**Kick-off: hand-moved dual-arm upper-body humanoid robot**

Operators steer our large humanoid from another room. Joysticks can't show them an arm's pose or its contact forces. We need a half-scale upper body that they move by hand: the large robot copies it, and its drives return what the robot feels.

- Volume: 30 a year. Build cost: at most €4,000.
- Half the large robot's size: 298 mm shoulder to elbow, 302 mm elbow to wrist, 452 mm between the arms.
- 18 driven axes: two in the waist, two in the neck, seven in each arm.
- Travel: waist lean 45° forward, waist turn 70° each way, shoulder swing 200°, elbow 110°.
- Each hand holds half of a split wireless game controller (102 x 34.5 x 14 mm) that slides off its standard rail for charging.
- Hold any pose within continuous ratings, with 0.1 kg of resting fingers on each grip.
- Return at least 5 N at the middle of a grip for a second.
- Survive 20 N at a grip in any direction, also against an end stop, and 3 N m by hand at a wrist.
- Without power the arms may sink, but the body must not drop.
- One hand-struck stop takes power from every drive.
- Supply: our 12 V, 21 A unit (252 W).
- Mass: at most 3.5 kg, since some users wear it.
- With its arms hanging it fits a carrying case 650 x 330 x 220 mm inside.
- Stand and harness both offer four M4 screws on a 40 mm square, behind the waist.
- Dry rooms, 10 to 35 °C, hour-long sessions.

We have a general machine shop with sheet metal, welding and an electronics bench. Outside suppliers cover moulding, casting, several kinds of printing, gears, springs, circuit boards and finishing.

**Design reasoning**

## What half scale leaves to work with

The links are 149 and 151 mm long, and the arms hang 226 mm apart. The middle of a grip lies 82 mm below the wrist, so 0.38 m from the shoulder. There the fingers add 0.1 × 9.81 × 0.38 = 0.37 N m to a level arm, whose own weight I estimate at 1.2 N m. The shoulder must hold about 1.6 N m.

The 20 N push is worse for the structure. With an arm straight out to the side it acts 0.43 m from the shoulder's outer bearing: 8.7 N m of bending, more than any arm servo's stall torque.

## Eighteen drives on a fixed budget

If half of €4,000 goes into drives, each axis gets about €110. That settles the actuator.

| Choice | Taken | Alternative, and why it loses |
|---|---|---|
| Drives | Bus servos at the joints, encoder inside | Strain-wave drives with torque sensors exceed €110 an axis. Motors in the base need tendons across up to eight other joints |
| Joint support | A hub in two bearings, or a fork with a bearing opposite the horn | A link on the bare horn puts 8.7 N m of bending into the servo |
| Elbow servo | Inside the joint's drum | Outside, 33 mm of servo and a wall leave 17 mm of half width for both links inside the 330 mm case |
| Waist lean | Gears and a spring | Direct drive is rated 1.57 N m; the longest reach asks about 7.8 |
| Shells | Printed nylon | 34 printed shapes at an assumed €3,000 a mould cost €3,400 per robot in the first year |

Three servo types cover all axes:

| Axes | Needed, N m (estimates) | Rated / stall, N m |
|---|---|---|
| Shoulder pitch, roll | 1.6 | 1.57 / 4.9 |
| Arm twist, elbow | 0.7 | 0.98 / 2.94 |
| Forearm twist, wrist, neck | 0.15 | 0.16 / 0.76 |
| Waist lean, after its spring | 3.5 | 4.1 / 12.8 |
| Waist turn | 2.4 | 2.9 / 9.1 |

## A body that leans and must not drop

The lean axis lies 55 mm behind the yaw axis. A 25-tooth pinion drives a sector of a 70-tooth wheel, module 1: 1.57 × 2.8 × 0.93 = 4.1 N m. That is still short of 7.8, so a torsion spring carries part of the weight. A brake would stop the body from dropping, but wouldn't relieve the drive.

The spring has four turns of 3.5 mm wire on a 40 mm mean diameter. E d⁴/(64 D n) gives 53 N mm a degree, and about 51 with its legs. Preloaded by 38°, it gives 1.9 N m upright, 3.5 at 30° and 4.5 at 50°. With hanging arms the body asks about 1.3, 3.4 and 4.3.

The axle runs in a bearing in each of two aluminium yokes. A 5 mm steel pin, 26 mm from the axis, ends the lean. A raised grip 0.59 m away loads it with 20 × 0.59 / 0.026 = 450 N, none of which passes through the teeth.

A second servo and pinion of the same kind turn the waist through a 50-tooth wheel: 1.57 × 2 × 0.93 = 2.9 N m.

## Hubs that carry the arm and its leads

Each chest, arm-twist and forearm-twist hub is a hollow aluminium cup. Its servo gives torque and the bearings take the bending. Leads enter through a window between the bearings and leave by the bore, so they twist near the axis.

At the shoulder the bearings are 12.7 mm apart: 8.7 / 0.0127 = 685 N on the inner one and 20 more on the outer, against a static rating of 840. A level arm's own weight uses up the rest.

Printed seats aren't round enough for thin bearings. They are printed undersize, then bored 0.08 mm tight. Both seats of a hub belong to one piece, so they can share one axis.

## Folding the elbow, clearing the wrist

The elbow axis lies 15 mm ahead of the arm's, which lets the forearm fold to 125°. Two small servos cross in one carrier at the wrist. The controller hangs on a bracket, cranked back so that it passes the wrist's bulb at full pitch.

The wrist's 3 N m equals 37 N at the middle of the grip. At the top of the rail's groove that gives about 80 MPa. PA12 fails near 45, so the bracket is aluminium.

## Materials and processes for thirty a year

| Pieces | Material | Process, and what it asks |
|---|---|---|
| Shells, links, covers | PA12 | Powder printing, painted; walls mostly 1.6 to 2.3 mm, brass inserts for screws |
| Yaw carrier, hub grommets | PA12 | Powder printing, unpainted |
| Plate, yokes, waist lid, grip brackets | aluminium 6061-T6 | Milled, black anodised; round pocket corners |
| Hubs, trunnions, waist axle | aluminium 6061-T6 | Turned; the hubs' and trunnions' holes and slots are milled |
| Pitch sector, yaw wheel | aluminium 7075-T6 | Hobbed, hard anodised; the cutter needs free ends |
| Pinions | steel 42CrMo4 | Turned and hobbed; journal and teeth on one axis |
| Spring rollers | acetal | Turned |
| Balance spring | spring steel | Coiled with straight legs |
| Boards | FR4 | Bought to our layout |

Servos, 28 bearings, bronze bushes, rails, controllers, connectors and screws are bought.

## Power, leads and the stop

One arm fully stalled draws 2 × 4.2 + 2 × 2.7 + 3 × 0.8 = 16 A. All eighteen servos would draw 42 A, and the supply would trip, so the host sums the currents that they report and lowers their torque limits before it reaches 15 A. Holding the worst pose should take about 7 A.

As drawn, the stop button opens one relay ahead of all 19 servo outlets. It could weld shut and keep every drive live, so a second must be added in series. At each start the power board must then first check the track between them: if it is live, the first relay has welded, and neither is closed. Otherwise the board closes the first. If that already powers the outlets, the second has welded, and the board opens the first again at once; if not, it closes the second. A weld in either so blocks the start, and the host commands no drive until both have closed. The power board stands right behind the chest cover, where every outlet can be reached. The trunk cables pass through the waist and its yaw hub.

## Building it, and getting back in

1. Set the inserts, and press the bearings onto the hubs.
2. Build the waist with its axle, sector and rollers. Add hip cover, drive yoke and plate.
3. Fit the spring with its long leg parked on a ledge. Lean the waist back, add the idler yoke, and its pin picks up the leg on the way forward.
4. Fill the chest, set it on the waist, then add the head.
5. Build and test each arm aside, with its controller slid in. It plugs in at three connectors in the shoulder, and a cap closes over them.
6. Close the chest.

Four screws open the chest. Two open a shoulder cap, where an arm's leads part.

## Verdicts

The model doesn't yet include four changes called for below: it has no lean brake or room for one, no second stop relay and no stronger waist and shoulder bearings, and its arms haven't been lightened.

| Target | Verdict |
|---|---|
| Half scale, 18 axes | Met: 149, 151 and 226 mm |
| Travel | Lean 50° (needed: 45°), shoulder 230° (200°) and elbow 125° (110°) met. Waist turn is ±80°, but **missed with arms hanging**: a forearm would meet the hip, so the host stops at 50° until the shoulders swing 15° forward. The drive behind the waist leaves no cheap cure: will the buyer accept this? |
| Hold with 0.1 kg | **Missed narrowly**: 1.6 N m against 1.57 at a level shoulder. The next servo size would cost mass and money, so each arm must be lightened to a weighed limit, as its 1.2 N m is only an estimate. Which of its pieces can lose mass and still bear the 20 N must be worked out. Pivoted at the shoulder and level, with a scale under the middle of the grip, it may show (1.57 − 0.37) / (9.81 × 0.38) = 0.32 kg. The wrist's 0.15 of 0.16 N m is too close for an estimate, and its rating is only assumed: weigh what it carries, and measure its servo's heat at that load |
| Moved by hand | Not shown: the larger servos are geared 345:1, and the waist's further. Their drag at a grip must be measured; if it masks the robot's forces, lower ratios are needed |
| 5 N returned | To be tested. The wrist is weakest: (0.76 − 0.15) / 0.082 = 7 N |
| 20 N at a grip | **Missed** at the waist hub: with the body leaning and reaching out, (7 + 20 × 0.48) / 0.0152 = 1,090 N falls on a bearing rated 840. The shoulder hub's bearings have no margin. Both hubs need stronger or wider-set bearings; the rest is to be tested |
| 3 N m at a wrist | Bracket about 80 MPa of 240, hub bearings 3 / 0.006 = 500 N of 730; printed parts to be tested |
| Body stays up | To be tested with hanging arms; near 30° spring and weight are almost equal. Friction aside, **missed with arms held out**: the spring is up to 3.5 N m short. There are no brakes, so the arms sink; before release the lean needs one that grips whenever the drives lose power, and holds well over those estimated 3.5 N m. The hip cover is too full for it and hanging forearms pass close beside the yokes, so room for it must still be shown below the hip |
| Stop | Open: the button cuts every drive through one relay, which a welded contact would defeat. The second relay and the check at each start must be added to the power board before release |
| 12 V, 21 A | To be tested: one stalled arm alone draws 16 A, just over the 15 A main fuse, and all servos together would trip the supply. The host therefore keeps their summed current below 15 A; test the 5 N under that limit |
| 3.5 kg | To be weighed: budget 2.5 kg, piece estimate 2.9, to which the lean brake, second relay and stronger bearings add |
| Carrying case | Met: about 587 x 295 x 190 mm in 650 x 330 x 220 |
| Mount, controllers | Met: four M4 on 40 mm; standard rails |
| Dry rooms, hour-long sessions | Shells are vented and unsealed; heating to be tested at 35 °C |
| €4,000 | Not costed: quotes for all pieces must be added up first. Catalogue servos, mould-free shells and elbows that fit either arm serve it |

design.py (build123d, millimetres) builds the pieces and their assembly, and ends with product, the parts list, where each made piece names the folder of its shop programs. Its other words: bodies: what moves as one, the first standing still; joins: how the copies of a body hold; joints: a tree, each at 0 in the pose drawn; couples: gears, screws, belts and cables; springs: their two ends; cables: drawn only; order: each copy with the way it comes from, and how far; show: about six seconds of the product at work; stands: false if it is held, hung or bolted down; mounted: what a wall, door or bench holds; yearly: how many are made in a year; spec: the ratings, loads, sizes and flows of such a product; drives: what moves each axis; tools: tool points with their payload. Part 1 of 5:

FILE: design.py
"""Teleoperation puppet: a half-scale upper body with 18 driven axes and a game controller in each hand."""

import math
from bisect import bisect
from collections import defaultdict, namedtuple
from functools import cache
from itertools import accumulate

from build123d import *


# ---- Skeleton. +x is the puppet's left, -y its front. Heights count from the shoulder line.
SHOULDER_HEIGHT = 435.2  # the controllers hang down to the floor
SHOULDER_X = 113
PITCH_RISE = 6  # shoulder pitch axis above the roll axis
UPPER_ARM, FOREARM = 149, 151
ELBOW_Y = -15  # the elbow lies ahead of the arm's axis, so that the arm can fold
ARM_SEAM, FOREARM_SEAM, SEAM_GAP = 58, 234, 1.4  # twist joints below the shoulder
WRIST_TOP = UPPER_ARM + FOREARM - FOREARM_SEAM - SEAM_GAP / 2  # above the wrist
NECK_Z, WAIST_Z = 68, -132.5
HEAD_SEAT, HEAD_SPLIT = 29, 8  # from the neck pitch axis: the head's underside, and its seam
HIP_Y, HIP_Z = 55, -57.5  # waist pitch axis from the middle of the waist's top
RANGE = {"waist pitch": (-10, 50), "waist yaw": (-80, 80), "neck yaw": (-80, 80), "neck pitch": (-40, 40),
         "shoulder pitch": (-60, 170), "shoulder roll": (-10, 120), "arm twist": (-100, 100), "elbow": (0, 125),
         "forearm twist": (-100, 100), "wrist swing": (-45, 45), "wrist pitch": (-70, 70)}  # from the straight puppet
POSE = {
    "left": {"shoulder roll": -1, "arm twist": 0, "forearm twist": 8, "wrist swing": 1.5, "wrist pitch": 8},
    "right": {"shoulder roll": -1, "arm twist": 6, "forearm twist": 5, "wrist swing": 3, "wrist pitch": 8},
}

# ---- Fits
WALL, ARM_WALL, CARRIER_WALL = 1.6, 1.8, 2.3
SEAM = 0.3  # between covers
SLIP = 0.2  # a side, round a servo or spigot in a printed piece
BOND = 0.05  # on the diameter of a machined seat for a bonded sleeve or dowel, or of a pilot
TIGHT, UNDER = 0.08, 0.05  # on the diameter, in nylon: of a bearing's bored seat, and of a pressed pin's drilled hole
PRESS, GRIP, SQUEEZE = 0.01, 0.04, 0.3  # on the diameter: of a journal; of a knurled insert, a spring pin, a nylon stub or a plug; of a grommet
LEAD = 0.5  # lead-in chamfers
RUN = 0.8  # between links that pass each other

# ---- Standard parts
CAP_HEAD = {2: (3.8, 1.5), 2.5: (4.5, 2), 3: (5.5, 2.5)}  # ISO 4762: head, key
FLAT_HEAD = {2: (4.48, 1.3), 2.5: (5.6, 1.5), 3: (6.72, 2), 4: (8.96, 2.5), 5: (11.2, 3)}  # ISO 10642: head, key
PAN_HEAD, TAPPING_PILOT, TAPPING_PITCH = (1.9, 0.83), 0.78, 0.45  # tapping screws for plastics, in diameters
CLEARANCE = {2: 2.4, 2.5: 2.9, 3: 3.4, 4: 4.5, 5: 5.5}
COUNTERBORE = {2: 4.3, 2.5: 5.2, 3: 6.5}
PITCH = {2: 0.4, 2.5: 0.45, 3: 0.5, 4: 0.7, 5: 0.8}
INSERT_LENGTH = {2: 4, 2.5: 4, 3: 4, 4: 6}
LIMITER = {2: (3.2, 2), 3: (4.5, 3.5)}  # knurled brass compression sleeves: outside, length
DOWEL_D, DOWEL_LENGTH, DOWEL_PROUD = 2, 6, 2.5
DOWEL_OVER, DOWEL_SLIP, DOWEL_EASY = 0.006, 2.1, DOWEL_D + 2 * SLIP  # ISO 2338 m6; the hole that goes over it, drilled and printed
CHEEK_DOWEL, STOP_PIN, CROSS_PIN = (3, 8), (3, 12), (2, 16)  # in the wrist: diameter, length
PIN_D, PIN_LENGTH = 4, 12  # the wrists' idlers, the balance spring's anchors and the sector's dowels
PEG_D = 3.8  # printed locating pegs
Bearing = namedtuple("Bearing", "name bore outside width inner_ring grams flange", defaults=[None, None])
B684 = Bearing("684", 4, 9, 4, 5.6)
B6701 = Bearing("6701", 12, 18, 4, 13.8, 3.1)
B6704 = Bearing("6704", 20, 27, 4, 22.4, 5.9)
B6705 = Bearing("6705", 25, 32, 4, 27.4, 7.1)
F6704 = B6704._replace(name="F6704", grams=6.3, flange=(28.5, 0.8))
F6705 = B6705._replace(name="F6705", grams=7.9, flange=(34, 1))
F6801 = Bearing("F6801", 12, 21, 5, 14.8, 7.1, (23, 1.1))

# ---- Bus servos: the case's mounting face is z = 0, the horn points to +z and the tail to -y
# holes: x, y at the tail, y at the head. pilot: diameter and depth of the hole in the horn; without one, the horn's rim is the pilot.
# screw: plastic cases have plain holes for tapping screws.
Servo = namedtuple("Servo", "wide head tail deep corner holes case_m screw rib horn_d horn_h horn_pcd horn_m pilot plug socket")
SMALL = Servo(20, 9.5, 24.5, 23, 2, (8, -22.5, 7.5), 2, "sunk", None, 16, 3, 12, 2, (5, 1.5), "Bus plug", (6.5, -9, 0))
MEDIUM = Servo(24.7, 10.1, 35.1, 29, 2, (10.25, -29, -8.3), 2, "sunk", (14, 1.5), 20, 4.3, 14, 3, None, "Arm plug", (5.2, -14.5, 90))
STRONG = MEDIUM._replace(screw="flat")  # the same case in aluminium, tapped
CASE_THREAD, HORN_THICK, TAIL_STUB, DECK = 6.5, 4.2, (6, 2.5), 2  # the deck lies under the heads of the case screws
PLUGS = {"Bus plug": (3.8, 9.5), "Arm plug": (3.9, 9.9)}  # JST EH and Molex 5264, three ways
PLUG_HIGH, PLUG_SUNK, PLUG_WAY = 6, 3, 5.4  # the last is half the width of a way that a plug passes
INLINE, INLINE_HALF, INLINE_NOSE = 6, 11, (4, 6)  # a wire-to-wire connector: across, from its middle to each end, and the part that mates

# ---- Greased spur gears between the waist's servos and its joints
# A steel pinion on each horn runs in a bush at its far end. At stall the aluminium teeth bear 310 MPa, and at the rated torque 100.
MODULE, PRESSURE_ANGLE, BACKLASH, GEAR_EFFICIENCY = 1, 20, 0.05, 0.93
PINION_TEETH, SECTOR_TEETH, WHEEL_TEETH = 25, 70, 50
GEAR_FACE, PINION_FACE, PINION_SKIRT = 5, 5.6, (22.2, 1.2)
JOURNAL, BUSH = (5.98, 5.5), (6.02, 8, 5)  # diameter and length; bore as pressed, outside and length
SECTOR_COUNT, SECTOR_HUB, SECTOR_CIRCLE, SECTOR_DOWELS, SECTOR_SCREWS = 15, 13, 35, (-44, 0, 44), (-22, 22)  # the teeth that it has; its hub's radius; its holes
WHEEL_WEB, WHEEL_RECESS, WHEEL_BORE, WHEEL_HOLES = 2, 42, 8, (9, 31, range(0, 360, 45))
GEAR_GAP, CARRIER_SKIN, CARRIER_POSTS = 1, 1.2, (63, (45, 135, 315))

# ---- Hubs: the horn's face is z = 0
# Each runs in two bearings, from foot and from seat upward, so that its servo gives torque and bears no bending. The leads enter between them.
Hub = namedtuple("Hub", "servo inner outer foot floor bore seat step flange_d flange_t pcd m spigot window roof")
SMALL_HUB = Hub(SMALL, B6704, F6704, 1, 3, 16.5, 11.5, 2.5, 30, 4, 25, 2.5, 2, (14, 6), 0.8)  # its grommet's thin roof lets a JST EH plug slide through
LARGE_HUB = Hub(MEDIUM, B6705, F6705, -1.2, 3.5, 21, 11.5, 2.5, 38, 4.5, 32, 3, 2, (18, 7.5), 1.1)
WAIST_HUB = LARGE_HUB._replace(seat=14, window=(18, 10))  # the leaning body's 7 N m puts 460 N on each bearing
WRIST_HUB = SMALL_HUB._replace(outer=B6704, foot=-2.7, seat=3.3, step=0.5, spigot=0, window=None)  # a wrist's 3 N m: 500 N
SEAT_WALL, SEAT_SHOULDER, HORN_SCREW_WAY = 2.2, 1.5, 6
KEEPER, KEEPER_POST, KEEPER_CONE = (2, 6), 6.2, 0.8  # two pan heads hold an outer bearing's flange down; their posts hide the tips, and end in a cone above the leads' loop
GROMMET_WALL, GROMMET_LIP = 0.8, (0.8, 1.2)  # a grommet's roof keeps the leads so low that the keepers' cones turn them under; the lip: thickness, width
IDLER_AXLE = 6.5, 8  # the neck's bush and its flange

# ---- Skins. Rows: height, half width, front, back, fullness (2 is an ellipse), [y of the widest line, x of the middle].
CHEST = [(-131, 37, -29, 29, 2.6), (-128.5, 44.5, -33, 33, 2.8), (-122, 50, -36, 36, 3), (-115, 53.2, -37.5, 37.5, 3.2),
         (-101, 58.3, -39, 39, 3.4), (-88, 62.2, -40, 40, 3.5), (-61, 68.5, -41.5, 41.5, 3.6), (-34, 73, -42, 42, 3.6),
         (-15, 74.2, -42, 42, 3.6), (10, 74, -42, 42, 3.6), (24, 73, -41, 41, 3.6), (32, 71, -39.5, 39.5, 3.6),
         (37, 67.8, -37.5, 37.5, 3.6), (41, 62.5, -34.5, 34.5, 3.5), (44, 55, -31, 31, 3.2), (46.5, 42, -26, 26, 2.8),
         (48.2, 27, -21, 21, 2.3), (49, 18.5, -18.5, 18.5, 2)]
WAIST = [(-87.5, 19, 51, 59, 3), (-86, 26, 45.5, 64.5, 3), (-83, 30.5, 39, 71, 3), (-78.5, 34, 32.5, 76.4, 3.2),
         (-70, 36.6, 23, 82.2, 3.4), (-57.5, 38.6, 9.5, 84.8, 3.4), (-45, 39.1, -4.5, 82, 3.2), (-33, 39.2, -18, 72, 3),
         (-24, 40, -28, 60.5, 2.8), (-16, 40.8, -34.5, 50.5, 2.6), (-8, 41.7, -37.3, 42.5, 2.4), (-2.5, 42.4, -38.3, 39, 2.3),
         (0, 41, -37.5, 37.8, 2.3)]
WAIST_ROOM = [(-85.4, 18, 50.5, 59.5, 3), (-82.8, 26, 42.5, 67, 3), (-77.2, 32.2, 34.2, 74.7, 3.2), (-69, 34.8, 25, 80.5, 3.4),
              (-57.5, 36.5, 12.4, 82.9, 3.4), (-45, 37.2, -1.6, 80.1, 3.2), (-33, 37.4, -15.1, 69.3, 3), (-24, 38.2, -25.4, 57.5, 2.8),
              (-16, 39, -32.3, 47.6, 2.6), (-6.5, 40, -35.6, 39, 2.4)]
NECK_LINK = [(0, 15.5, -8, 22, 7, 10), (7, 15.7, -12.2, 27, 7, 10), (12, 16, -13.6, 28.5, 6, 10), (17, 16.9, -13.5, 28.5, 3.6, 10),
             (21, 18.8, -13, 27.5, 2.9, 10), (24.5, 21.8, -12.5, 26.5, 2.6, 10), (HEAD_SEAT, 26, -13.5, 26, 2.6, 9)]
ARM_TOP = [(SEAM_GAP / 2 - ARM_SEAM, 27.6, -27.6, 27.6, 2, 0, 0), (-47, 28.4, -28, 28, 2.2, 0, 0.9), (-36, 29.2, -28.7, 28.7, 2.7, 0, 1.8),
           (-25, 29.7, -29.2, 29.2, 3.2, 0, 2.3), (-18, 29.4, -29.3, 29.3, 3.3, 0, 2),
           (-13, 28.2, -29.3, 29.3, 3.4, 0, 1)]
UPPER = [(-3, 22, -24, 10.5, 3, 0), (12, 23, -25, 17.5, 3, 0), (27, 24.6, -25.6, 23.8, 2.6, 0), (36, 25.7, -26, 27, 2.3, 0),
         (42.5, 26.4, -26.3, 28.2, 2.2, 0), (55, 27.3, -27, 28.6, 2.2, 0), (68, 27.8, -27.6, 28.6, 2.15, 0),
         (80, 27.7, -27.7, 28, 2.05, 0), (UPPER_ARM - ARM_SEAM - SEAM_GAP / 2, 27.4, -27.4, 27.4, 2, 0)]
FORE = [(UPPER_ARM - FOREARM_SEAM + SEAM_GAP / 2, 24.7, -24.7, 24.7, 2, 0), (-68, 25.3, -25.3, 25.3, 2.05, 0), (-54, 26.3, -26.2, 26.2, 2.15, 0),
        (-41, 27.5, -27, 27, 2.2, 0), (-33.5, 27.9, -27.3, 27.2, 2.2, 0), (-26, 27.9, -27.3, 25.6, 2.3, 0),
        (-14, 27.5, -28, 19, 2.6, 0), (-2, 27, -29, 10, 3, 0)]
BULB = [(-22.2, 2.5, -40.5, -37.8, 2.2, -39), (-21, 7.5, -42.7, -36, 2.3, -39), (-17, 14.4, -45.2, -34, 2.4, -39),
        (-9, 20.4, -47, -33, 2.5, -39), (0, 22.3, -47.6, -33, 2.6, -39), (12, 20.4, -47.2, -32, 2.8, -39),
        (22, 18.2, -46, -26, 3, -37.5), (32, 17.6, -43.5, -14, 3, -33), (41, 18, -38.5, -8, 2.8, -27),
        (49, 18.9, -32.5, -4, 2.6, -19), (57, 20, -27.6, 0, 2.35, -12), (WRIST_TOP, 21, -24.9, 4, 2.15, -8)]
# Head, front to back: y, half width, bottom, top
HEAD = [(-32, 39.3, 37, 70), (-27, 40.6, 32.6, 71.2), (-20, 43, 29.8, 72.4), (-10, 45.5, 28, 73.2), (0, 46.3, 27.5, 73.4),
        (HEAD_SPLIT, 46.1, 27.5, 73.3), (17, 44.8, 28, 72.8), (27, 41.3, 30.5, 70.8), (34, 35.5, 35.5, 66.5)]

# ---- Waist and hip, from the middle of the waist's top
WAIST_CHEEK, CHEEK_WALL, BARREL_R = 31, 2.3, 30
LID_D, LID_T, LID_HOLE, LID_HOLES = 70, 4, 11, [(-24.5, -15), (0, -26), (24.5, -15)]
LID_SPOTS = [(15, -24), (15.3, 2)]  # the left half; the tips of the front pair show in the seam
VENT_AT, VENT, VENT_SLANT = (30, -9, -33.5), (5, 1.8), 39  # the left one's mouth
VENT_TILT, VENT_DEPTH = 25, 5  # the vents rise into the sloping wall, so that their lips are blunt
WAIST_PAD, PAD_R, PAD_ARC = 0.6, (10, 32), (138, 168)  # a low pad on each side, round the pitch axis
BAFFLE_Y, BAFFLE_TOP = 0.5, -18  # a wall behind the vents
YOKE_X, YOKE_T, YOKE_R = WAIST_CHEEK + RUN, 5, 17
YOKE_SWEEP = [(-YOKE_R - 1, YOKE_R + 1, YOKE_R), (-YOKE_R - 1, -8, YOKE_R), (30, -65), (70, -65), (70, 36), (0, YOKE_R + 2)]
PLATE_Y, PLATE_T, PLATE_HALF, STAND_PITCH, STAND_M = 79, 8, 24.5, 40, 4  # from the waist pitch axis
PLATE_THREAD, PLATE_DOWEL, PLATE_WINDOW = 10, 4.5, (-21, 21, -20.5, 20.5, 15.5)  # the first two are depths in the plate's edges
YOKE_WINDOWS = [(15, 33, -12, 12, 5.5), (37.5, 70, -12, 6, 5.5)]  # in the idler yoke
YOKE_LOBE, YOKE_SKIN, POCKET_R = (35, 59, 36.5, 12), 1.2, 2.8  # the drive yoke covers the pinion: from, to, height, radius; the floor and the corners of its pockets
YOKE_POCKETS = [[(13.5, -13), (45, -13), (39, 6), (13.5, 6)], [(58.5, -13), (77.5, -13), (77.5, 16), (46, 16), (43, 6)],
                [(9, 18), (34, 18), (36, 33.5)], [(49.5, 19.5), (57, 19.5), (57, 33), (46, 33)]]
# The waist's axle runs in a bearing in each yoke. 20 N at a grip puts 450 N on the stop pin and on the bearing beside it, which bears 1040.
AXLE_D, AXLE_BORE, AXLE_COLLAR, AXLE_BOSS = 14, 10, (15, 8), (21, 10)  # the last two: diameter, length
BULKHEAD_SEAT = 6.5  # the axle's length in the bulkhead, whose boss ends beside the cables
SECTOR_X, MESH_ANGLE, LEAN_STOP_R, LEAN_PIN = 25.3, 28, 26, (5, 10)  # the pinion lies so many degrees above the yoke's line
SPRING_WIRE, SPRING_R, SPRING_TURNS, SPRING_PITCH, SPRING_PRELOAD = 3.5, 20, 4, 3.85, 38  # the turns don't rub, even at the stop
SPRING_ANGLE, SPRING_LEGS, SPRING_X, SPRING_POCKET, SPRING_FLOOR = 70, (30, 38), -12.5, 22.7, 3  # where both legs leave the coil; the pocket's floor and radius
SPRING_PARK = 16  # degrees back to the ledge on which the long leg waits for the yoke
ROLLER_R, ROLLER_WIDE, ROLLER_WEB, ROLLER_RIM = 17.1, 8.8, 2.5, 1.5  # wound to the stop, the coil's inner radius is 17.5
HIP_BOTTOM, HIP_TOP, HIP_FRONT, HIP_BROW, SERVO_HATCH = -27, 38.5, 18.7, 29, -16.5  # the hip's cover: heights, where its front and its top begin, and x of the hatch in its back
HOOD_END, PANEL_T, PANEL_X = 100, 3.5, -6  # degrees to which the hood covers the sector's teeth; the stop button's panel and its inner edge
STOP_AT, INLET_AT, USB_AT, STOP_D, INLET_D, USB_SOCKET_D = (-20, 66), (7, 63), (-16.5, 63), 16, 20, 12
CABLE_SLOT, CABLE_FORK = (10.4, 7), 35  # the width and height of the bundle's way into the waist, and where the cover holds it
HIP_VENTS = [(x, 58) for x in (-1, 4, 9, 14)] + [(x, 38) for x in (-20, -14, 11, 16)]  # over the servo, and in the floor
SLIT = 2, 18  # a vent: width, length

# ---- Chest
COVER = [(44, -89.5, 13), (56.5, -50, 200), (61.5, -8, 200), (61, 40, 14)]  # the left half: x, z, radius
COVER_Y, COVER_LEDGE = -24, 3
COVER_NOTCH = (-28, 28, -29, 0, 4)  # in its ledge, for the yaw gears' way in
COVER_TOP, COVER_LOW = (54.5, 27), (41, -82.5)
STUB_X, STUB_R = 71, 26.3
SHOULDER_CAGE, NECK_CAGE, CAGE_DOOR = 24.5, 19.2, 90  # inner radii of the walls round the leads' loops, and their opening in degrees
SHELF_WINDOWS = [(-44, -32, -11, 11, 3), (-47, -29, 16, 27, 4), (-46, -27, -27, -16, 4), (31, 46, 16, 27, 4), (31, 46, -27, -16, 4)]  # the first is for the cables
CHEST_VENTS = [(x, z) for z in (-92, -22, 1, 24) for x in range(-33, 34, 6) if z > -90 or x > 0]  # in the back
# Circuit boards: the power board stands ahead of the shoulder servos, right behind the cover, and the hub board below it on the back wall
Card = namedtuple("Card", "size holes at")
POWER_BOARD = Card((86, 74), [(-38.5, -21), (38.5, -21), (-38.5, 33.3), (38.5, 33.3)], (0, -16.5, -13))
HUB_BOARD = Card((43, 34), [(-10, -13), (17.5, -13), (-17.5, 13), (17.5, 13)], (-21, 33, -70))
BOARD_T, BOARD_CORNER, BOARD_HOLE, BOARD_POST = 1.6, 2, 3.2, 7
COLUMN_X, COLUMN_TOP, COLUMN_PITCH, TOP_ROW, TOP_PITCH, LOW_ROW, LOW_FIRST, LOW_PITCH = 34, 21, 6.3, 32, 12, -33.3, 10, 11.3
ARM_LEADS, SMALL_LEADS = ["roll a", "roll b", "twist", "elbow"], ["right wrist", "neck", "left wrist"]
COLUMNS = {1: [*(f"left {lead}" for lead in ARM_LEADS), "waist yaw a", "waist yaw b"], -1: [*(f"right {lead}" for lead in ARM_LEADS), "waist pitch a", "waist pitch b"]}
OUTLETS = {**{lead: (s * COLUMN_X, COLUMN_TOP - k * COLUMN_PITCH) for s, leads in COLUMNS.items() for k, lead in enumerate(leads)},
           **{f"{hand} pitch {lead}": (s * k * TOP_PITCH, TOP_ROW) for hand, s in (("left", 1), ("right", -1)) for k, lead in enumerate("ab", 1)},
           **{lead: (LOW_FIRST + k * LOW_PITCH, LOW_ROW) for k, lead in enumerate(SMALL_LEADS)}}
POWER_PLUGS = {"inlet": (-28.5, -19.6), "link": (-38.5, -31), "stop": (0, TOP_ROW)}
INLET_PEG = (3, 10.05)  # the hole for the Mega-Fit header's peg: diameter, and distance below the middle of its pins
HUB_PLUGS = {"link": (-13, 2), "usb": (3, -13)}

# ---- Neck and head, from the neck pitch axis
NECK_R, NECK_HALF, POST_HALF, COLLAR_R, COLLAR_Z = 16, 18.5, 9.4, 16.5, (-18.5, -10.5)
NECK_INSIDE, NECK_TAIL, NECK_OPENING = 13, 40, (-11.4, -10.4)
TONGUE, HEAD_LIP, LINK_POCKETS = (40, 6, 23), (1.2, 3), [(-13.5, 13.5, -9, 2.5, 4), (-11, 11, 13, 23.5, 4)]
TONGUE_WINDOW = (-8, 8, 33, 49, 4)
FACE_Y, FACE_R, FACE_EDGE, FACE_WALL = -31, 170, 3, 2
EYE_X, EYE_Z, EYE, EYE_DEPTH = 18.8, 53.6, (6.5, 8.6), 2
NOSE_Z, NOSE_R, NOSE_PROUD = 46.2, 2.6, 1.8
CREST_HALF, CREST_ROOT, CREST_Z, CREST_Y = 31, 66, (79, 83.6), (-26, 22)
WINDOW_HALF, WINDOW_Z, WINDOW_DEPTH = 25.8, (77.6, 79.3), 6

# ---- Shoulder, from the roll axis
DRUM_R, DRUM_HALF = 30, 24
SHROUD_R, SHROUD_AT, SHROUD_END, GUARD_HALF = 29.5, (-8.5, -3), 42, 16  # over the servo's tail; its middle runs on as a finger guard
ROLL_DECK, ROLL_WAY, STUB_FLOOR = 4, 21, 3.5  # under the roll servo, the top of the leads' way over it, and under the hub's screws
ROLL_LUG, ROLL_LUG_ANGLES = (23, 29.5, 3), (128, 152)  # the roll's stop on each face of the drum: radii and height
CHEEK_Y, DISC_Y, DISC_M = (24.7, 30), 37.5, 5
TRUNNION_D, TRUNNION_FLANGE, TRUNNION_PCD, TRUNNION_SLOT, TRUNNION_SKIRT = 25, (38, 2.5), 32, (14, 6.4, 7), 1.2
TRUNNION_GROOVE, TRUNNION_GROMMET, TRUNNION_HOLES = (-3, 8), 6.5, (6.5, 15.4, (10, 90, 170))  # the floor and width of the leads' groove, its grommet's length, lightening holes
LEAD_WAY = [(-24, -8), (-31, -8), (-31, -24), (-27.6, -29), (-26, -38), (-20, -44), (-20, -32)]  # down the front cheek: y, z
SCOOP = [(-8.5, -22), (-17.8, -33.8), (-29.3, -56)]
INLINE_X, INLINE_YS, CAP_FIN = 14.8, (-3, 4.2, 11.4), 5  # the arm's three connectors lie in the cap, beyond the servo's head; half the length of their sleeves
CAP_SCREWS, CAP_LUG = [(28.6, -15, 6), (22.8, 17.2, 17)], (5.4, 7)  # they go in from the outer side, between the cheeks; their lugs' diameter and length
CAP_BOSS = FLAT_HEAD[2][0] + 2 * WALL  # in the cap, round each of their heads

# ---- Upper arm, elbow and forearm, from the arm's axis at the elbow's height
ELBOW_R, ELBOW_HALF, ELBOW_WIDE, CAP_CROWN, ELBOW_TAIL, ELBOW_BLEND = 26.3, 17, 34.3, 1.3, 55, 5
STEP_Z, EAR_Z, EAR_X, EAR_Y, NECK_TAPER = 51, 42.5, 16.8, 8.5, (28.5, 41)
ELBOW_DECK, ELBOW_LID_R, ELBOW_LID_T, ELBOW_CAP_R, ELBOW_POST = 2.2, 23.5, 2.5, 20.5, 31
LID_WINDOWS = [(-11, 11, -18.5, -10.5, 2), (-30, -13.6, -14, -1, 2)]  # in the elbow's lid, for the plugs and for the leads
POD = [(0, 68.4), (37.2, 68.4, 4), (37.2, 30, 10), (23, 8), (0, 8)]  # behind the upper arm, over the tails of its two servos: y, z
FORK_Z, TAB_Y, V_HALF, V_TIP = -33.5, (10.5, 16), 11.8, -48
FORK_WINDOWS = [(-24.5, 24.5, -TAB_Y[0], TAB_Y[0], 5), (-11, 11, 0, 19.3, 4)]  # over the forearm's servo
TAB_X, TAB_END, TAB_RIM = (12.6, 22), -42, 25.1  # the fork's tabs inside the sleeve
BLOCKS = [(28.7, 13, -59.8, -47), (28.6, 10, -42.5, -34.5)]  # on the forearm's outer side, the first over the servo's tail: x, half depth, bottom, top
WRIST_BOSS = (36, 2.7)

# ---- Wrist and grip, from the wrist's centre
WRIST_BODY = [(24.5, WRIST_TOP), (23.6, 49), (22.4, 42), (19, 35), (15, 31.5)]
FRONT_CHEEK, REAR_CHEEK, THROAT = (-36.5, -41.5), (17.2, 24.5), (30.3, 35.8, -18)  # the throat: radius in front, radius behind, y of the step
REAR_CHEEK_TOP, CHEEK_WAIST, CARRIER_WAY = (56, 44), (9.5, 28), (-6, 4)  # of the cheek and of its hollow; its half width and height there; the lead's way into the carrier
COVER_ARC = (42.2, 37.5, 16)
COVER_HOLLOW = 27  # the height to which the cover is hollow
CARRIER_R, CARRIER_X, CARRIER_SPLIT, DOME_X = 16.5, -21.3, 12, 23
BRACKET_X, BRACKET_T, BRACKET_HUB_T, BRACKET_R = -22, 5, 6.5, 16.8
BRACKET_SLOTS, BRACKET_SLOT, BRACKET_DISH = [(-61, 21), (-93, 21), (-121.5, 14)], 7, (19, 1.4)  # behind the rail: middle and length; their width; inside the hub: diameter, depth
CRANK = (-38, -32)  # heights at which the bracket's front and back edge turn toward the hub
PITCH_STOP, PITCH_LUG = (19, 135, 3.2), (21.8, -19.8, 24)  # the pin's radius and angle, and the nose round it; the lugs' radius, face and degrees
PAD, PAD_AT, PAD_CORNER = (34.5, 14, 102), (-21.7, 11.5, -30.5), 17  # Joy-Con body; its rail-side front top corner, so far back that its face clears the bulb at the pitch's stop
RAIL, RAIL_TOP, RAIL_FLOOR, RAIL_SUNK, LATCH_Z = (4, 10, 92), -4, 2, 2.6, -90  # Joy-Con slide rail

CUT, COMMON = Mode.SUBTRACT, Mode.INTERSECT
HERE, SIDE, FRONT = Location(), Location(Plane.YZ), Location(Plane.XZ)
X, Y, Z = Vector(1, 0, 0), Vector(0, 1, 0), Vector(0, 0, 1)
FAR = 200


# ================================================================ Drawing aids

def frame(origin, z, y=None):
    """A place with its z axis, and its y axis if that matters."""
    z = Vector(z).normalized()
    y = Vector(y) if y is not None else Z if abs(z.Z) < 0.9 else Y
    return Location(Plane(origin, x_dir=y.cross(z), z_dir=z))


def polar(r, angle):
    return r * math.cos(math.radians(angle)), r * math.sin(math.radians(angle))


def circle_of(pcd, angles=(45, 135, 225, 315)):
    return [polar(pcd / 2, a) for a in angles]


def both(x, y):
    return [(-x, y), (x, y)]


def grid(width, height):
    return both(width / 2, -height / 2) + both(width / 2, height / 2)


def outline(corners):
    """A face from corners (u, v) or (u, v, radius)."""
    with BuildSketch() as sketch:
        Polygon(*[c[:2] for c in corners], align=None)
        for u, v, r in (c for c in corners if len(c) > 2 and c[2] > 0):
            fillet(sketch.vertices().sort_by_distance((u, v, 0))[0], r)
    return sketch.face()


def symmetric(half):
    return [*half, *((-u, *rest) for u, *rest in reversed(half))]


def rectangle(u0, u1, v0, v1, r=0):
    return outline([(u0, v0, r), (u1, v0, r), (u1, v1, r), (u0, v1, r)])


def grown(face, by):
    return Face(face.outer_wire().offset_2d(by))


def prism(face, start, end, at=HERE):
    return Solid.extrude(face.moved(Pos(0, 0, start)), (0, 0, end - start)).moved(at)


def slab(x0, x1, y0, y1, z0, z1, at=HERE):
    (x0, x1), (y0, y1), (z0, z1) = sorted((x0, x1)), sorted((y0, y1)), sorted((z0, z1))
    return Solid.make_box(x1 - x0, y1 - y0, z1 - z0, Plane((x0, y0, z0))).moved(at)


def rod(d, start, end, at=HERE):
    return Solid.make_cylinder(d / 2, abs(end - start), Plane((0, 0, min(start, end)))).moved(at)


def turned(corners, at=HERE):
    """Corners (radius, z) or (radius, z, fillet), revolved about z."""
    return Solid.revolve(outline(corners).moved(FRONT), 360, Axis.Z).moved(at)


def bore(d, floor, mouth, at=HERE, lead=LEAD):
    """A round pocket with a lead-in at its mouth."""
    way = math.copysign(1, mouth - floor)
    return turned([(0, floor), (d / 2, floor), (d / 2, mouth - way * lead), (d / 2 + lead, mouth), (0, mouth)], at)


def peg(d, root, tip, at=HERE, lead=LEAD):
    """A round spigot with a lead-in at its tip."""
    way = math.copysign(1, tip - root)
    return turned([(0, root), (d / 2, root), (d / 2, tip - way * lead), (d / 2 - lead, tip), (0, tip)], at)


def section(z, half, front, back, n, mid, x):
    """A skin's outline at one height: a front and a back superellipse that meet at the widest line."""
    edges, turns = [], [k * math.pi / 200 for k in range(201)]
    for depth in (front - mid, back - mid):
        fine = [Vector(x + half * math.copysign(abs(math.cos(t)) ** (2 / n), math.cos(t)), mid + depth * round(math.sin(t), 12) ** (2 / n), z) for t in turns]
        run = [0, *accumulate((b - a).length for a, b in zip(fine, fine[1:]))]
        spots = [(bisect(run, s := run[-1] * k / 12) - 1, s) for k in range(1, 12)]
        points = [fine[0], *(fine[i] + (fine[i + 1] - fine[i]) * ((s - run[i]) / (run[i + 1] - run[i])) for i, s in spots), fine[-1]]
        ways = [Y * (way * math.copysign(run[-1] / 12, depth)) for way in (1, -1)]
        edges.append(Edge.make_spline(points, ways, parameters=list(range(13)), scale=False))
    return Wire(edges)


def even(rows, count):
    """Rows at even steps, on curves that pass through the given ones and never overshoot them."""
    steps = [math.hypot(b[0] - a[0], max(abs(v - u) for u, v in zip(a[1:4], b[1:4]))) for a, b in zip(rows, rows[1:])]
    rates = [[(v - u) / h for u, v in zip(a, b)] for a, b, h in zip(rows, rows[1:], steps)]
    slopes = [rates[0], *([2 * p * q / (p + q) if p * q > 0 else 0 for p, q in zip(a, b)] for a, b in zip(rates, rates[1:])), rates[-1]]
    for i in range(count):
        s, k = i * sum(steps) / (count - 1), 0
        while k < len(steps) - 1 and s > steps[k]:
            s, k = s - steps[k], k + 1
        t, h = s / steps[k], steps[k]
        yield [(1 + 2 * t) * (1 - t) ** 2 * a + t * (1 - t) ** 2 * h * p + t * t * (3 - 2 * t) * b + t * t * (t - 1) * h * q
               for a, b, p, q in zip(rows[k], rows[k + 1], slopes[k], slopes[k + 1])]


def skin(rows, wall=0, floor=0, roof=0):
    """A smooth solid through rows; with a wall, the room inside it, which ends short by floor and roof."""
    low, high = rows[0][0], rows[-1][0]
    squeeze = (high - roof - low - floor) / (high - low)
    full = [(low + floor + (r[0] - low) * squeeze, r[1] - wall, r[2] + wall, r[3] - wall, r[4],
             r[5] if len(r) > 5 else (r[2] + r[3]) / 2, r[6] if len(r) > 6 else 0) for r in rows]
    return Solid.make_loft([section(*r) for r in even(full, 2 * len(rows) - 1)])


# ================================================================ Screwed joints
# Screws into metal go in with low-strength threadlocker. Heads: cap and flat are machine screws, pan and sunk are tapping screws for plastics.

Bolts = namedtuple("Bolts", "head m length grip seats insert")


def bolts(head, m, length, grip, at, spots=((0, 0),), insert=False):
    """Screws whose heads bear on z = 0 of a place and clamp the thickness grip; +z is the driver's side."""
    return Bolts(head, m, length, grip, [at * Pos(*spot) for spot in spots], insert)


def passages(screws, reach=0):
    """Clearance holes, with countersinks, or with counterbores that run out to reach."""
    r, low = CLEARANCE[screws.m] / 2, -screws.grip - 0.2
    if screws.head in ("flat", "sunk"):
        top = FLAT_HEAD[screws.m][0] / 2
        head = [(r, r - top), (top, 0), (top, reach + 0.2), (0, reach + 0.2)]
    else:
        top = COUNTERBORE[screws.m] / 2
        head = [(r, 0), (top, 0), (top, reach), (0, reach)] if reach else [(r, 0.2), (0, 0.2)]
    hole = turned([(0, low), (r, low), *head])
    return [hole.moved(seat) for seat in screws.seats]


def nests(screws, spare=1):
    """Holes for the heat-set inserts."""
    return [rod(screws.m + 1 - GRIP, -screws.grip, -screws.grip - INSERT_LENGTH[screws.m] - spare, seat) for seat in screws.seats]


def pilots(screws):
    """Holes for tapping screws."""
    return [rod(TAPPING_PILOT * screws.m, -screws.grip, -screws.length - 0.6, seat) for seat in screws.seats]


def limiter_holes(screws, reach):
    """Heat-set sleeves take the screws' force to the horn, and their knurls take the torque into the nylon."""
    return passages(screws, reach) + posts(screws, LIMITER[screws.m][0] - GRIP, 0, -screws.grip)


def tapped(screws, depth):
    return [rod(screws.m, -screws.grip, -screws.grip - depth, seat) for seat in screws.seats]


def posts(screws, d, start, end):
    return [rod(d, start, end, seat) for seat in screws.seats]


def servo_at(origin, horn, tail):
    return frame(origin, horn, -Vector(tail))


def case_spots(servo):
    """The case's holes: two at the tail, then two at the head."""
    x, tail, head = servo.holes
    return both(x, tail) + both(x, head)


def case_bolts(servo, at, which=slice(4), grip=DECK, head=None, behind=False):
    face = at * Pos(0, 0, -servo.deep) * Rot(0, 180, 0) if behind else at
    return bolts(head or servo.screw, servo.case_m, 6, grip, face * Pos(0, 0, grip), case_spots(servo)[which])


def horn_spots(servo, count=4):
    return circle_of(servo.horn_pcd, range(45, 405, 360 // count))


def horn_bolts(servo, at, grip, length, count=4, head="cap"):
    return bolts(head, servo.horn_m, length, grip, at * Pos(0, 0, servo.horn_h + grip), horn_spots(servo, count))


def hub_height(hub):
    """From the horn to the face of the flange."""
    return hub.seat + hub.outer.width + hub.step + hub.flange_t


def hub_reach(hub):
    """From the servo's face to the face of the flange."""
    return hub.servo.horn_h + hub_height(hub)


def flange_bolts(hub, at, grip, length, head="cap"):
    return bolts(head, hub.m, length, grip, at * Pos(0, 0, hub_reach(hub) + grip), circle_of(hub.pcd))


def hub_bearings(hub, at):
    """The outward faces of a hub's inner and outer bearing."""
    return [at * Pos(0, 0, hub.servo.horn_h + z + hub.outer.width) for z in (hub.foot, hub.seat)]


def keeper_radius(hub):
    return (hub.outer.flange[0] + KEEPER[0]) / 2 + 0.1


def keepers(hub, at):
    return bolts("pan", *KEEPER, hub.outer.flange[1], hub_bearings(hub, at)[1], both(keeper_radius(hub), 0))


def hub_flat(hub):
    """Half the width across the flange's flats, past which the keepers go in."""
    return round(keeper_radius(hub) - COUNTERBORE[KEEPER[0]] / 2, 1)


TAIL, HEAD_END = slice(2), slice(2, 4)


def centre_distance(teeth):
    return MODULE * (PINION_TEETH + teeth) / 2


def meshed(servo, gear, teeth):
    """A servo's place, turned as far as its horn must stand for the pinion to mesh with a gear."""
    def bearing_of(at, other):
        way = (at.inverse() * other).position
        return math.degrees(math.atan2(way.Y, way.X))
    return servo * Rot(0, 0, (bearing_of(servo, gear) + (teeth * bearing_of(gear, servo) - 180) / PINION_TEETH) % (360 / PINION_TEETH))


# Where the waist's gears lie: the sector from the pitch axis, and the wheel on the yaw hub, whose window faces the front
SECTOR_PLACE = SIDE * Pos(0, 0, SECTOR_X) * Rot(0, 0, MESH_ANGLE - sum(RANGE["waist pitch"]) / 2)
SHELF_Z, PINION_LEAD = WAIST_Z + hub_reach(WAIST_HUB), STRONG.horn_h + (PINION_FACE - GEAR_FACE) / 2
WAIST_YAW_HUB = frame((0, 0, SHELF_Z), -Z, -Y)
WHEEL_PLACE, WHEEL_BOSS = WAIST_YAW_HUB * Pos(0, 0, STRONG.horn_h), STRONG.horn_h + RUN

# Where the servos lie, the first from the pitch axis
WAIST_PITCH = servo_at((SECTOR_X - PINION_LEAD, *polar(centre_distance(SECTOR_TEETH), MESH_ANGLE)), X, Y)
WAIST_YAW = servo_at((centre_distance(WHEEL_TEETH), 0, SHELF_Z + RUN + GEAR_FACE + PINION_LEAD), -Z, -X)
SHOULDER_PITCH = servo_at((STUB_X - hub_reach(LARGE_HUB), 0, PITCH_RISE), X, -Z)
SHOULDER_PITCH_RIGHT = Rot(0, 0, 180) * SHOULDER_PITCH
NECK_YAW = servo_at((0, 0, NECK_Z + COLLAR_Z[0] - hub_reach(SMALL_HUB)), Z, Y)
NECK_PITCH = servo_at((SMALL.deep / 2, 0, 0), X, (0, *polar(1, 90 - NECK_TAIL)))
SHOULDER_ROLL = servo_at((0, DRUM_HALF - ROLL_DECK, 0), Y, -X)
ARM_TWIST = servo_at((0, 0, UPPER_ARM - ARM_SEAM + SEAM_GAP / 2 - hub_reach(LARGE_HUB)), Z, Y)
ELBOW = servo_at((ELBOW_HALF - ELBOW_DECK, ELBOW_Y, 0), X, (0, *polar(1, 90 - ELBOW_TAIL)))
FOREARM_TWIST = servo_at((0, 0, WRIST_TOP + WRIST_BOSS[1] - FOREARM + hub_reach(SMALL_HUB)), -Z, X)
WRIST_SWING = servo_at((0, -SMALL.wide / 2 - SMALL.deep - 2 * SLIP, 0), -Y, Z)
WRIST_PITCH = servo_at((CARRIER_SPLIT - SMALL.deep, 0, 0), -X, Z)

# The same servos, seen from the links that their hubs carry
SHOULDER_HUB = SHOULDER_PITCH * Rot(0, 0, -90)  # its window faces the back, and passes the cage's door at half its range
WAIST_YAW_BELOW = Pos(0, 0, -WAIST_Z) * WAIST_YAW_HUB
NECK_YAW_ABOVE = Pos(0, 0, -NECK_Z) * NECK_YAW
SHOULDER_PITCH_OUT = Pos(-SHOULDER_X, 0, 0) * SHOULDER_HUB
ARM_TWIST_ABOVE = Pos(0, 0, -UPPER_ARM) * ARM_TWIST
FOREARM_TWIST_BELOW = Pos(0, 0, FOREARM) * FOREARM_TWIST

# The mouths round the hubs' flanges
LARGE_MOUTH, WAIST_MOUTH = 2 * keeper_radius(LARGE_HUB) + COUNTERBORE[KEEPER[0]] + 0.1, LARGE_HUB.flange_d + 1.5
SMALL_MOUTH, WRIST_MOUTH = SMALL_HUB.flange_d + 1.2, WRIST_BOSS[0] + 1.5

# Hard stops, just past their joints' ranges, which bear 20 N at a grip or 3 N m of a wrist.
# A lug runs in a groove in the face z = 0 of its place: inner radius, thickness, height in the groove, degrees
Stop = namedtuple("Stop", "at r thick high wide")
OVERRUN = 3
WAIST_STOP = Stop(frame((0, 0, WAIST_Z), Z, -Y), 20.5, 5, LID_T - 0.3, 30)
NECK_STOP = Stop(frame((0, 0, CHEST[-1][0]), Z, -Y), SMALL_MOUTH / 2, 3, 3.4, 40)
SHOULDER_STOP = Stop(frame((STUB_X - 1, 0, PITCH_RISE), X) * Rot(0, 0, sum(RANGE["shoulder pitch"]) / 2), LARGE_MOUTH / 2, 4.7, 5, 40)
ARM_STOP = Stop(frame((0, 0, UPPER[-1][0]), Z, -Y), LARGE_MOUTH / 2, 3, 4.5, 40)
ELBOW_STOP = Stop(frame((ELBOW_HALF + RUN, ELBOW_Y, 0), -X, -Z), 16.5, 6, 2.4, 30)
FOREARM_STOP = Stop(frame((0, 0, FORE[0][0]), -Z, -Y), WRIST_MOUTH / 2, 3, 4, 40)
SWING_STOP = Stop(frame((0, FRONT_CHEEK[0], 0), Y, -Z), 13, 5, 2.5, 30)

# Idler bearings: z = 0 is the outer face, and +z points out
HIP_AXIS, ELBOW_AXIS = Pos(0, HIP_Y, HIP_Z), Pos(0, ELBOW_Y, 0)
NECK_IDLER = NECK_PITCH * Pos(0, 0, -SMALL.deep) * Rot(0, 180, 0)  # the servo's back, on which its maker's idler runs
SHOULDER_IDLER = frame((0, -DRUM_HALF, 0), -Y)
ELBOW_LID = ELBOW * Pos(0, 0, -ELBOW.position.X - ELBOW_HALF) * Rot(0, 180, 0)
ELBOW_IDLER = ELBOW_AXIS * frame((-ELBOW_HALF - 1, 0, 0), X)
WRIST_IDLER = frame((0, REAR_CHEEK[0], 0), -Y)

# From the waist pitch axis: the flanged faces of the yokes' bearings, the stop pin and the pinion's bush
AXLE_HALF = YOKE_X - F6801.flange[1]
YOKE_BEARINGS = [frame(X * (s * AXLE_HALF), X * -s) for s in (1, -1)]  # drive, idler
LEAN_STOP = SIDE * Pos(*polar(LEAN_STOP_R, MESH_ANGLE), YOKE_X + YOKE_T - LEAN_PIN[1])
PITCH_BUSH = WAIST_PITCH * Pos(0, 0, YOKE_X - WAIST_PITCH.position.X)
SECTOR_PINS = [SECTOR_PLACE * Pos(*spot, GEAR_FACE - PIN_LENGTH) for spot in circle_of(SECTOR_CIRCLE, SECTOR_DOWELS)]
YAW_BUSH = frame((WAIST_YAW.position.X, 0, SHELF_Z - RUN), -Z)

# The balance spring, from the same axis: z = 0 is its pocket's floor, +z points out, and its long leg to +x. Its legs press the coil onto the rollers
SPRING_AXIS = frame((SPRING_X, 0, 0), -X, (0, *polar(-1, SPRING_ANGLE)))
SPRING_PLACE = SPRING_AXIS * Pos(0, SPRING_R - SPRING_WIRE / 2 - ROLLER_R)
SPRING_LEVELS = [SPRING_WIRE / 2 + 0.1 + SPRING_PITCH * turns for turns in (0, SPRING_TURNS)]
SPRING_TIPS = [(-SPRING_LEGS[0], -SPRING_R, SPRING_LEVELS[0]), (SPRING_LEGS[1], -SPRING_R, SPRING_LEVELS[1])]
SPRING_SEAT, SPRING_PIN = (SPRING_PLACE * Pos(x, -SPRING_R - (SPRING_WIRE + PIN_D) / 2, top - PIN_LENGTH)
                           for x, top in ((4 - SPRING_LEGS[0], SPRING_WIRE + 1), (SPRING_LEGS[1] - 4, SPRING_X + YOKE_X + YOKE_T)))
ROLLER_PLACES = [SPRING_AXIS * Pos(0, 0, SLIP), SPRING_AXIS * Pos(0, 0, 2 * (ROLLER_WIDE + SLIP)) * Rot(180, 0, 0)]

# Screws that show
LID_BOLTS = [bolts("cap", 3, 12, grip, frame((0, 0, -LID_T - grip), -Z), both(*spot)) for grip, spot in zip((7.3, 8.5), LID_SPOTS)]
COVER_BOLTS = [bolts("cap", 3, length, length - 3.6, frame((0, COVER_Y - length + 3.6, 0), -Y), both(*spot), True)
               for length, spot in ((12, COVER_TOP), (14, COVER_LOW))]
DISC_BOLTS = [bolts("flat", DISC_M, 10, DISC_Y - CHEEK_Y[1] - TRUNNION_FLANGE[1], frame(way * DISC_Y, way)) for way in (Y, -Y)]
EAR_BOLTS = [bolts("cap", 2, 6, 2.3, frame(way * (EAR_Y + 2.3), way), both(22.5, 46), True) for way in (-Y, Y)]
ELBOW_CAP_BOLTS = [bolts("flat", 4, 8, ELBOW_WIDE - ELBOW_POST, ELBOW_AXIS * frame(way * ELBOW_WIDE, way), insert=True) for way in (X, -X)]
TAB_BOLTS = [bolts("cap", 2, 8, 4.3, frame(way * (TAB_Y[1] + 4.3), way), both(16.2, -38), True) for way in (-Y, Y)]
WRIST_COVER_BOLTS = bolts("cap", 2, 6, 2.2, frame((0, FRONT_CHEEK[1] - 2.2, 0), -Y), both(10.2, 19.7), True)
WRIST_COVER_SCREW = bolts("pan", 2, 6, 2.2, frame((0, FRONT_CHEEK[1] - 2.2, -12), -Y))

HIP_CASE_BOLTS = case_bolts(STRONG, WAIST_PITCH)
SECTOR_BOLTS = bolts("flat", 3, 8, GEAR_FACE, SECTOR_PLACE * Pos(0, 0, GEAR_FACE), circle_of(SECTOR_CIRCLE, SECTOR_SCREWS), True)
YOKE_SPOTS, YOKE_DOWEL = [(PLATE_Y + PLATE_T / 2, z) for z in (-11, 11)], (PLATE_Y + PLATE_T / 2, 0)
YOKE_BOLTS = [bolts("flat", 4, 12, YOKE_T, frame(X * (s * (YOKE_X + YOKE_T)), X * s), [(s * y, z) for y, z in YOKE_SPOTS]) for s in (1, -1)]
HIP_COVER_BOLTS = [bolts("cap", 3, 6, 2, frame(X * (s * (YOKE_X + 2)), X * s), [(s * y, z) for y, z in spots], True)
                   for s, spots in ((1, [(63, 23.5), (50.5, -10.5)]), (-1, [(51, 11.5), (74.5, -11.5)]))]  # in the drive yoke, and in the idler yoke

LID_HUB_BOLTS = flange_bolts(WAIST_HUB, WAIST_YAW_BELOW, LID_T, 8)
WAIST_YAW_BOLTS = case_bolts(STRONG, WAIST_YAW)
CARRIER_BOLTS = bolts("cap", 3, 6, DECK, frame((0, 0, SHELF_Z - DECK), -Z, -Y), [(x, -y) for x, y in circle_of(*CARRIER_POSTS)], True)
BOARD_PLACES = [frame(card.at, -Y) for card in (POWER_BOARD, HUB_BOARD)]
BOARD_BOLTS = [bolts("cap", 3, 5, BOARD_T, at * Pos(0, 0, BOARD_T), card.holes, True) for card, at in zip((POWER_BOARD, HUB_BOARD), BOARD_PLACES)]
SHOULDER_PITCH_BOLTS = [case_bolts(STRONG, at) for at in (SHOULDER_PITCH, SHOULDER_PITCH_RIGHT)]
NECK_YAW_BOLTS = case_bolts(SMALL, NECK_YAW, head="pan")
NECK_HUB_BOLTS = flange_bolts(SMALL_HUB, NECK_YAW_ABOVE, 2.5, 6)
NECK_HORN_BOLTS = horn_bolts(SMALL, NECK_PITCH, LIMITER[2][1], 5)
IDLER_SCREW = bolts("pan", 2, 6, 1, NECK_IDLER * Pos(0, 0, 1))
NECK_IDLER_BOLTS = horn_bolts(SMALL, NECK_IDLER, 3.5, 6, 2, "flat")
NECK_LINK_BOLTS = [case_bolts(SMALL, NECK_PITCH, TAIL, 1.8, "pan", behind) for behind in (False, True)]
HEAD_BOLTS = bolts("cap", 3, 14, TONGUE[1] + 4, frame((0, HEAD_SPLIT + TONGUE[1] / 2 + 4, 0), Y), both(13, 45), True)
STUB_BOLTS = flange_bolts(LARGE_HUB, SHOULDER_PITCH_OUT, STUB_FLOOR, 8)
ROLL_CASE_BOLTS = case_bolts(STRONG, SHOULDER_ROLL)
ROLL_HORN_BOLTS = horn_bolts(STRONG, SHOULDER_ROLL, 3.5, 6)
DRUM_FRONT = B6705.width + SEAT_SHOULDER - DRUM_HALF  # y of the inside of the drum's front wall
SHOULDER_CAP_BOLTS = bolts("sunk", 2, 6, DECK, SIDE, [(y, z, x) for x, y, z in CAP_SCREWS])
INLINE_PLACES = [Pos(INLINE_X, y, 0) for y in INLINE_YS]
TRUNNION_PLACES = [frame(way * CHEEK_Y[1], way) for way in (Y, -Y)]  # drive, idler
TRUNNION_BOLTS = [bolts("cap", 2.5, 6, TRUNNION_FLANGE[1], at * Pos(0, 0, TRUNNION_FLANGE[1]), circle_of(TRUNNION_PCD), True) for at in TRUNNION_PLACES]
ARM_HUB_BOLTS = flange_bolts(LARGE_HUB, ARM_TWIST_ABOVE, 3.5, 8)
ARM_TWIST_BOLTS = case_bolts(MEDIUM, ARM_TWIST)
ELBOW_CASE_BOLTS = case_bolts(MEDIUM, ELBOW)
ELBOW_HORN_BOLTS = horn_bolts(MEDIUM, ELBOW, LIMITER[3][1], 6)
ELBOW_LID_BOLTS = bolts("flat", 2, 6, ELBOW_LID_T, ELBOW_LID, circle_of(40, (20, 90, 160)), True)
FOREARM_TWIST_BOLTS = case_bolts(SMALL, FOREARM_TWIST, HEAD_END, head="pan")
WRIST_HUB_BOLTS = flange_bolts(SMALL_HUB, FOREARM_TWIST_BELOW, 4, 8)
REAR_CHEEK_BOLTS = bolts("cap", 2.5, 8, 4.3, frame((0, REAR_CHEEK[0] + 4.3, 0), Y), both(6, 50), True)
REAR_CHEEK_DOWELS = [frame((x, REAR_CHEEK[0], z), Y) for x, z in both(8.4, 41)]
SWING_CASE_BOLTS = case_bolts(SMALL, WRIST_SWING, TAIL)
SWING_HORN_BOLTS = horn_bolts(SMALL, WRIST_SWING, LIMITER[2][1], 5)
PITCH_CASE_BOLTS = case_bolts(SMALL, WRIST_PITCH, TAIL)
CARRIER_CAP_BOLTS = case_bolts(SMALL, WRIST_PITCH, TAIL, behind=True)
BRACKET_BOLTS = flange_bolts(WRIST_HUB, WRIST_PITCH, 2.7, 6, "flat")
RAIL_SPOTS = [(PAD[1] / 2, z) for z in (-14, -46, -78)]
RAIL_X, RAIL_GRIP = BRACKET_X - RAIL_SUNK - PAD_AT[0], RAIL_FLOOR - 0.2
RAIL_BOLTS = bolts("flat", 2, 4, RAIL_GRIP, Pos(PAD_AT) * SIDE * Pos(0, 0, RAIL_X + RAIL_GRIP), RAIL_SPOTS)


# ================================================================ Features that all joints share

def case_outline(servo, play=0):
    return rectangle(-servo.wide / 2 - play, servo.wide / 2 + play, -servo.tail - play, servo.head + play, servo.corner + play)


def rib_way(servo, at, high):
    """A groove in a deck for the rib between the case's holes."""
    return [slab(-servo.rib[0] / 2 - SLIP, servo.rib[0] / 2 + SLIP, 0, -servo.tail - SLIP, -1, high, at)] if servo.rib else []


def servo_pocket(servo, at, depth, deck=DECK):
    """The room for a case behind its deck, with a lead-in, and the hole for its horn."""
    seat = case_outline(servo, SLIP)
    lead = Solid.make_loft([seat.outer_wire().moved(Pos(0, 0, -depth + LEAD)), case_outline(servo, SLIP + LEAD).outer_wire().moved(Pos(0, 0, -depth))], ruled=True)
    return [prism(seat, 0, LEAD - depth, at), lead.moved(at), bore(servo.horn_d + 0.8, servo.horn_h + 2, 0, at, 0.3), *rib_way(servo, at, deck)]


def side_pocket(servo, at, wall):
    """The room for a case that slides in tail first, led by its round corners and by a ramp at the deck's edge; and the opening for its horn."""
    half = servo.wide / 2 + SLIP
    ramp = prism(outline([(-2, 0), (0, 0.8), (0, -1), (-2, -1)]), -half, half, at * SIDE)
    return [prism(case_outline(servo, SLIP), 0, -servo.deep - 2 * SLIP, at), ramp, rod(servo.horn_d + 0.8, -1, wall + 1, at), *rib_way(servo, at, DECK)]


def bearing_seat(bearing, at, through):
    """A tight seat below z = 0, with a lead-in and a shoulder that meets the outer ring only."""
    return [bore(bearing.outside - TIGHT, -bearing.width, 0, at, 0.4), rod(bearing.outside - 1.4, -bearing.width + 1, -bearing.width - through, at)]


def hub_bosses(hub, at, d):
    """A ring on the deck for the inner bearing; for the outer one a ring, the keepers' posts and a floor of diameter d."""
    ring, (inner, outer) = hub.outer.outside + 2 * SEAT_WALL, hub_bearings(hub, at)
    return [rod(ring, 1 - hub.servo.horn_h - hub.foot - hub.inner.width, 0, inner), rod(ring, -hub.outer.width, 0, outer), rod(d, -DECK, 30, outer),
            *(peg(2.5 * KEEPER[0], 0, -KEEPER_POST, seat, KEEPER_CONE) for seat in keepers(hub, at).seats)]


def hub_seats(hub, at, mouth):
    """Both seats have one diameter. The outer bearing's flange locates the hub, and the inner bearing floats."""
    (inner, outer), d, (flange_d, flange_t), screws = hub_bearings(hub, at), hub.outer.outside - TIGHT, hub.outer.flange, keepers(hub, at)
    recess = rectangle(-keeper_radius(hub) - 1.2, keeper_radius(hub) + 1.2, -1.2, 1.2, 1.1)
    return [bore(d, DECK - hub.servo.horn_h - hub.foot - hub.inner.width, 0, inner, 0.4), bore(d, -KEEPER[1] - 2, -flange_t, outer, 0.3),
            rod(flange_d + SLIP, -flange_t, 1, outer), prism(recess, -flange_t, 1, outer), rod(mouth, 0, 30, outer), *posts(screws, COUNTERBORE[KEEPER[0]], 0, 30), *pilots(screws)]


def sector(r0, r1, z0, z1, start, end, at):
    return Solid.revolve(rectangle(r0, r1, z0, z1).moved(Rot(0, 0, start) * FRONT), end - start, Axis.Z).moved(at)


def fan(r, start, end):
    with BuildSketch() as sketch:
        with BuildLine():
            Polyline(polar(r, start), (0, 0), polar(r, end))
            CenterArc((0, 0), r, start, end - start)
        make_face()
    return sketch.face()


def stop_lug(stop, shift=HERE, root=2):
    """It lies toward -y of its place, and is rooted above the face."""
    return sector(stop.r, stop.r + stop.thick, -stop.high, root, 270 - stop.wide / 2, 270 + stop.wide / 2, shift * stop.at)


def stop_groove(stop, low, high):
    """The arc in which the lug runs; its ends keep the lead from being wound up."""
    spare = stop.wide / 2 + OVERRUN
    return sector(stop.r - 0.5, stop.r + stop.thick + 0.5, -stop.high - 0.5, 2, 270 + low - spare, 270 + high + spare, stop.at)


def waist_stop_arc(slot):
    """The lug under the chest, or its slot in the lid: radius, degrees to each side of +y, width."""
    travel = RANGE["waist yaw"][1] + OVERRUN - 1 if slot else 0
    return WAIST_STOP.r + WAIST_STOP.thick / 2, WAIST_STOP.wide / 2 + travel, WAIST_STOP.thick + slot


def arc_slot(r, half, width, middle=90):
    with BuildSketch() as sketch:
        SlotArc(Edge.make_circle(r, start_angle=-half, end_angle=half), width, rotation=middle)
    return sketch.face()


def slits(spots, start, end, at=HERE):
    """Vents along y of a place."""
    with BuildSketch() as sketch:
        with Locations(*spots):
            SlotOverall(*SLIT[::-1], rotation=90)
    return [prism(face, start, end, at) for face in sketch.faces()]


def dowel_at(hub, at):
    return at * Pos(0, -hub.pcd / 2, hub_reach(hub) + DOWEL_PROUD - DOWEL_LENGTH)


def flange_seat(hub, at, through):
    """In the link that a hub carries: pilot bore, cable bore and the hole for the dowel."""
    face = at * Pos(0, 0, hub_reach(hub))
    pilot = bore(hub.outer.bore + 2 * SLIP, hub.spigot + 0.3, 0, face, 0.3)
    return [pilot, rod(hub.bore, 0.5, through, face), bore(DOWEL_EASY, through, 0, face * Pos(0, -hub.pcd / 2), 0.3)]


def horn_boss(at, height):
    """On a link that is screwed to a small horn: its boss and pilot."""
    face = at * Pos(0, 0, SMALL.horn_h)
    return [rod(SMALL.horn_d, 0, height, face), peg(SMALL.pilot[0] - 0.2, 0.5, -1.2, face, 0.3)]


def mirrored(piece):
    with BuildPart() as part:
        add(piece)
        mirror(about=Plane.YZ, mode=Mode.REPLACE)
    return part.part


# ================================================================ The waist's gears

def tip_radius(teeth):
    return MODULE * (teeth / 2 + 1)


@cache
def gear_outline(teeth):
    """Involute teeth, one of them on +x."""
    r, angle = MODULE * teeth / 2, math.radians(PRESSURE_ANGLE)
    base, root, tip = r * math.cos(angle), r - 1.25 * MODULE, tip_radius(teeth)

    def flank(radius, side, more=0):
        rolled = math.acos(min(1, base / radius))
        half = (math.pi * MODULE / 2 - BACKLASH) / (2 * r) + math.tan(angle) - angle - math.tan(rolled) + rolled
        return polar(radius, side * math.degrees(half + more / radius))

    low = root + 0.35 * MODULE
    with BuildSketch() as tooth:
        with BuildLine():
            for side in (1, -1):
                ThreePointArc(*(flank(radius, side) for radius in (low, (low + tip) / 2, tip)))
            Line(flank(tip, 1), flank(tip, -1))
            Polyline(flank(low, 1), flank(root - 0.1, 1, 0.25), flank(root - 0.1, -1, 0.25), flank(low, -1))
        make_face()
    with BuildSketch() as sketch:
        Circle(root)
        with PolarLocations(0, teeth):
            add(tooth.sketch)
    return sketch.face()


def pinion_profile():
    """The blank, radius and z, from the skirt over the horn's rim to the journal's end; z = 0 is the horn's face."""
    (skirt, low), tip, (d, long) = PINION_SKIRT, tip_radius(PINION_TEETH), JOURNAL
    return [(skirt / 2 - 0.2, -low), (skirt / 2, 0.2 - low), (skirt / 2, 0), (tip, 0), (tip, PINION_FACE), (d / 2, PINION_FACE),
            (d / 2, PINION_FACE + long - LEAD), (d / 2 - LEAD, PINION_FACE + long)]


def pinion_bolts(at):
    return horn_bolts(STRONG, at, PINION_FACE, 8, head="flat")


def make_pinion():
    profile = pinion_profile()
    with BuildPart() as part:
        with BuildSketch(Plane.XZ):
            Polygon((0, profile[0][1]), *profile, (0, profile[-1][1]), align=None)
        revolve(axis=Axis.Z)
        extrude(gear_outline(PINION_TEETH), 20, both=True, mode=COMMON)
        add([bore(STRONG.horn_d + BOND, 0, profile[0][1], lead=0.3), *passages(pinion_bolts(Pos(0, 0, -STRONG.horn_h)))], mode=CUT)
    return part.part
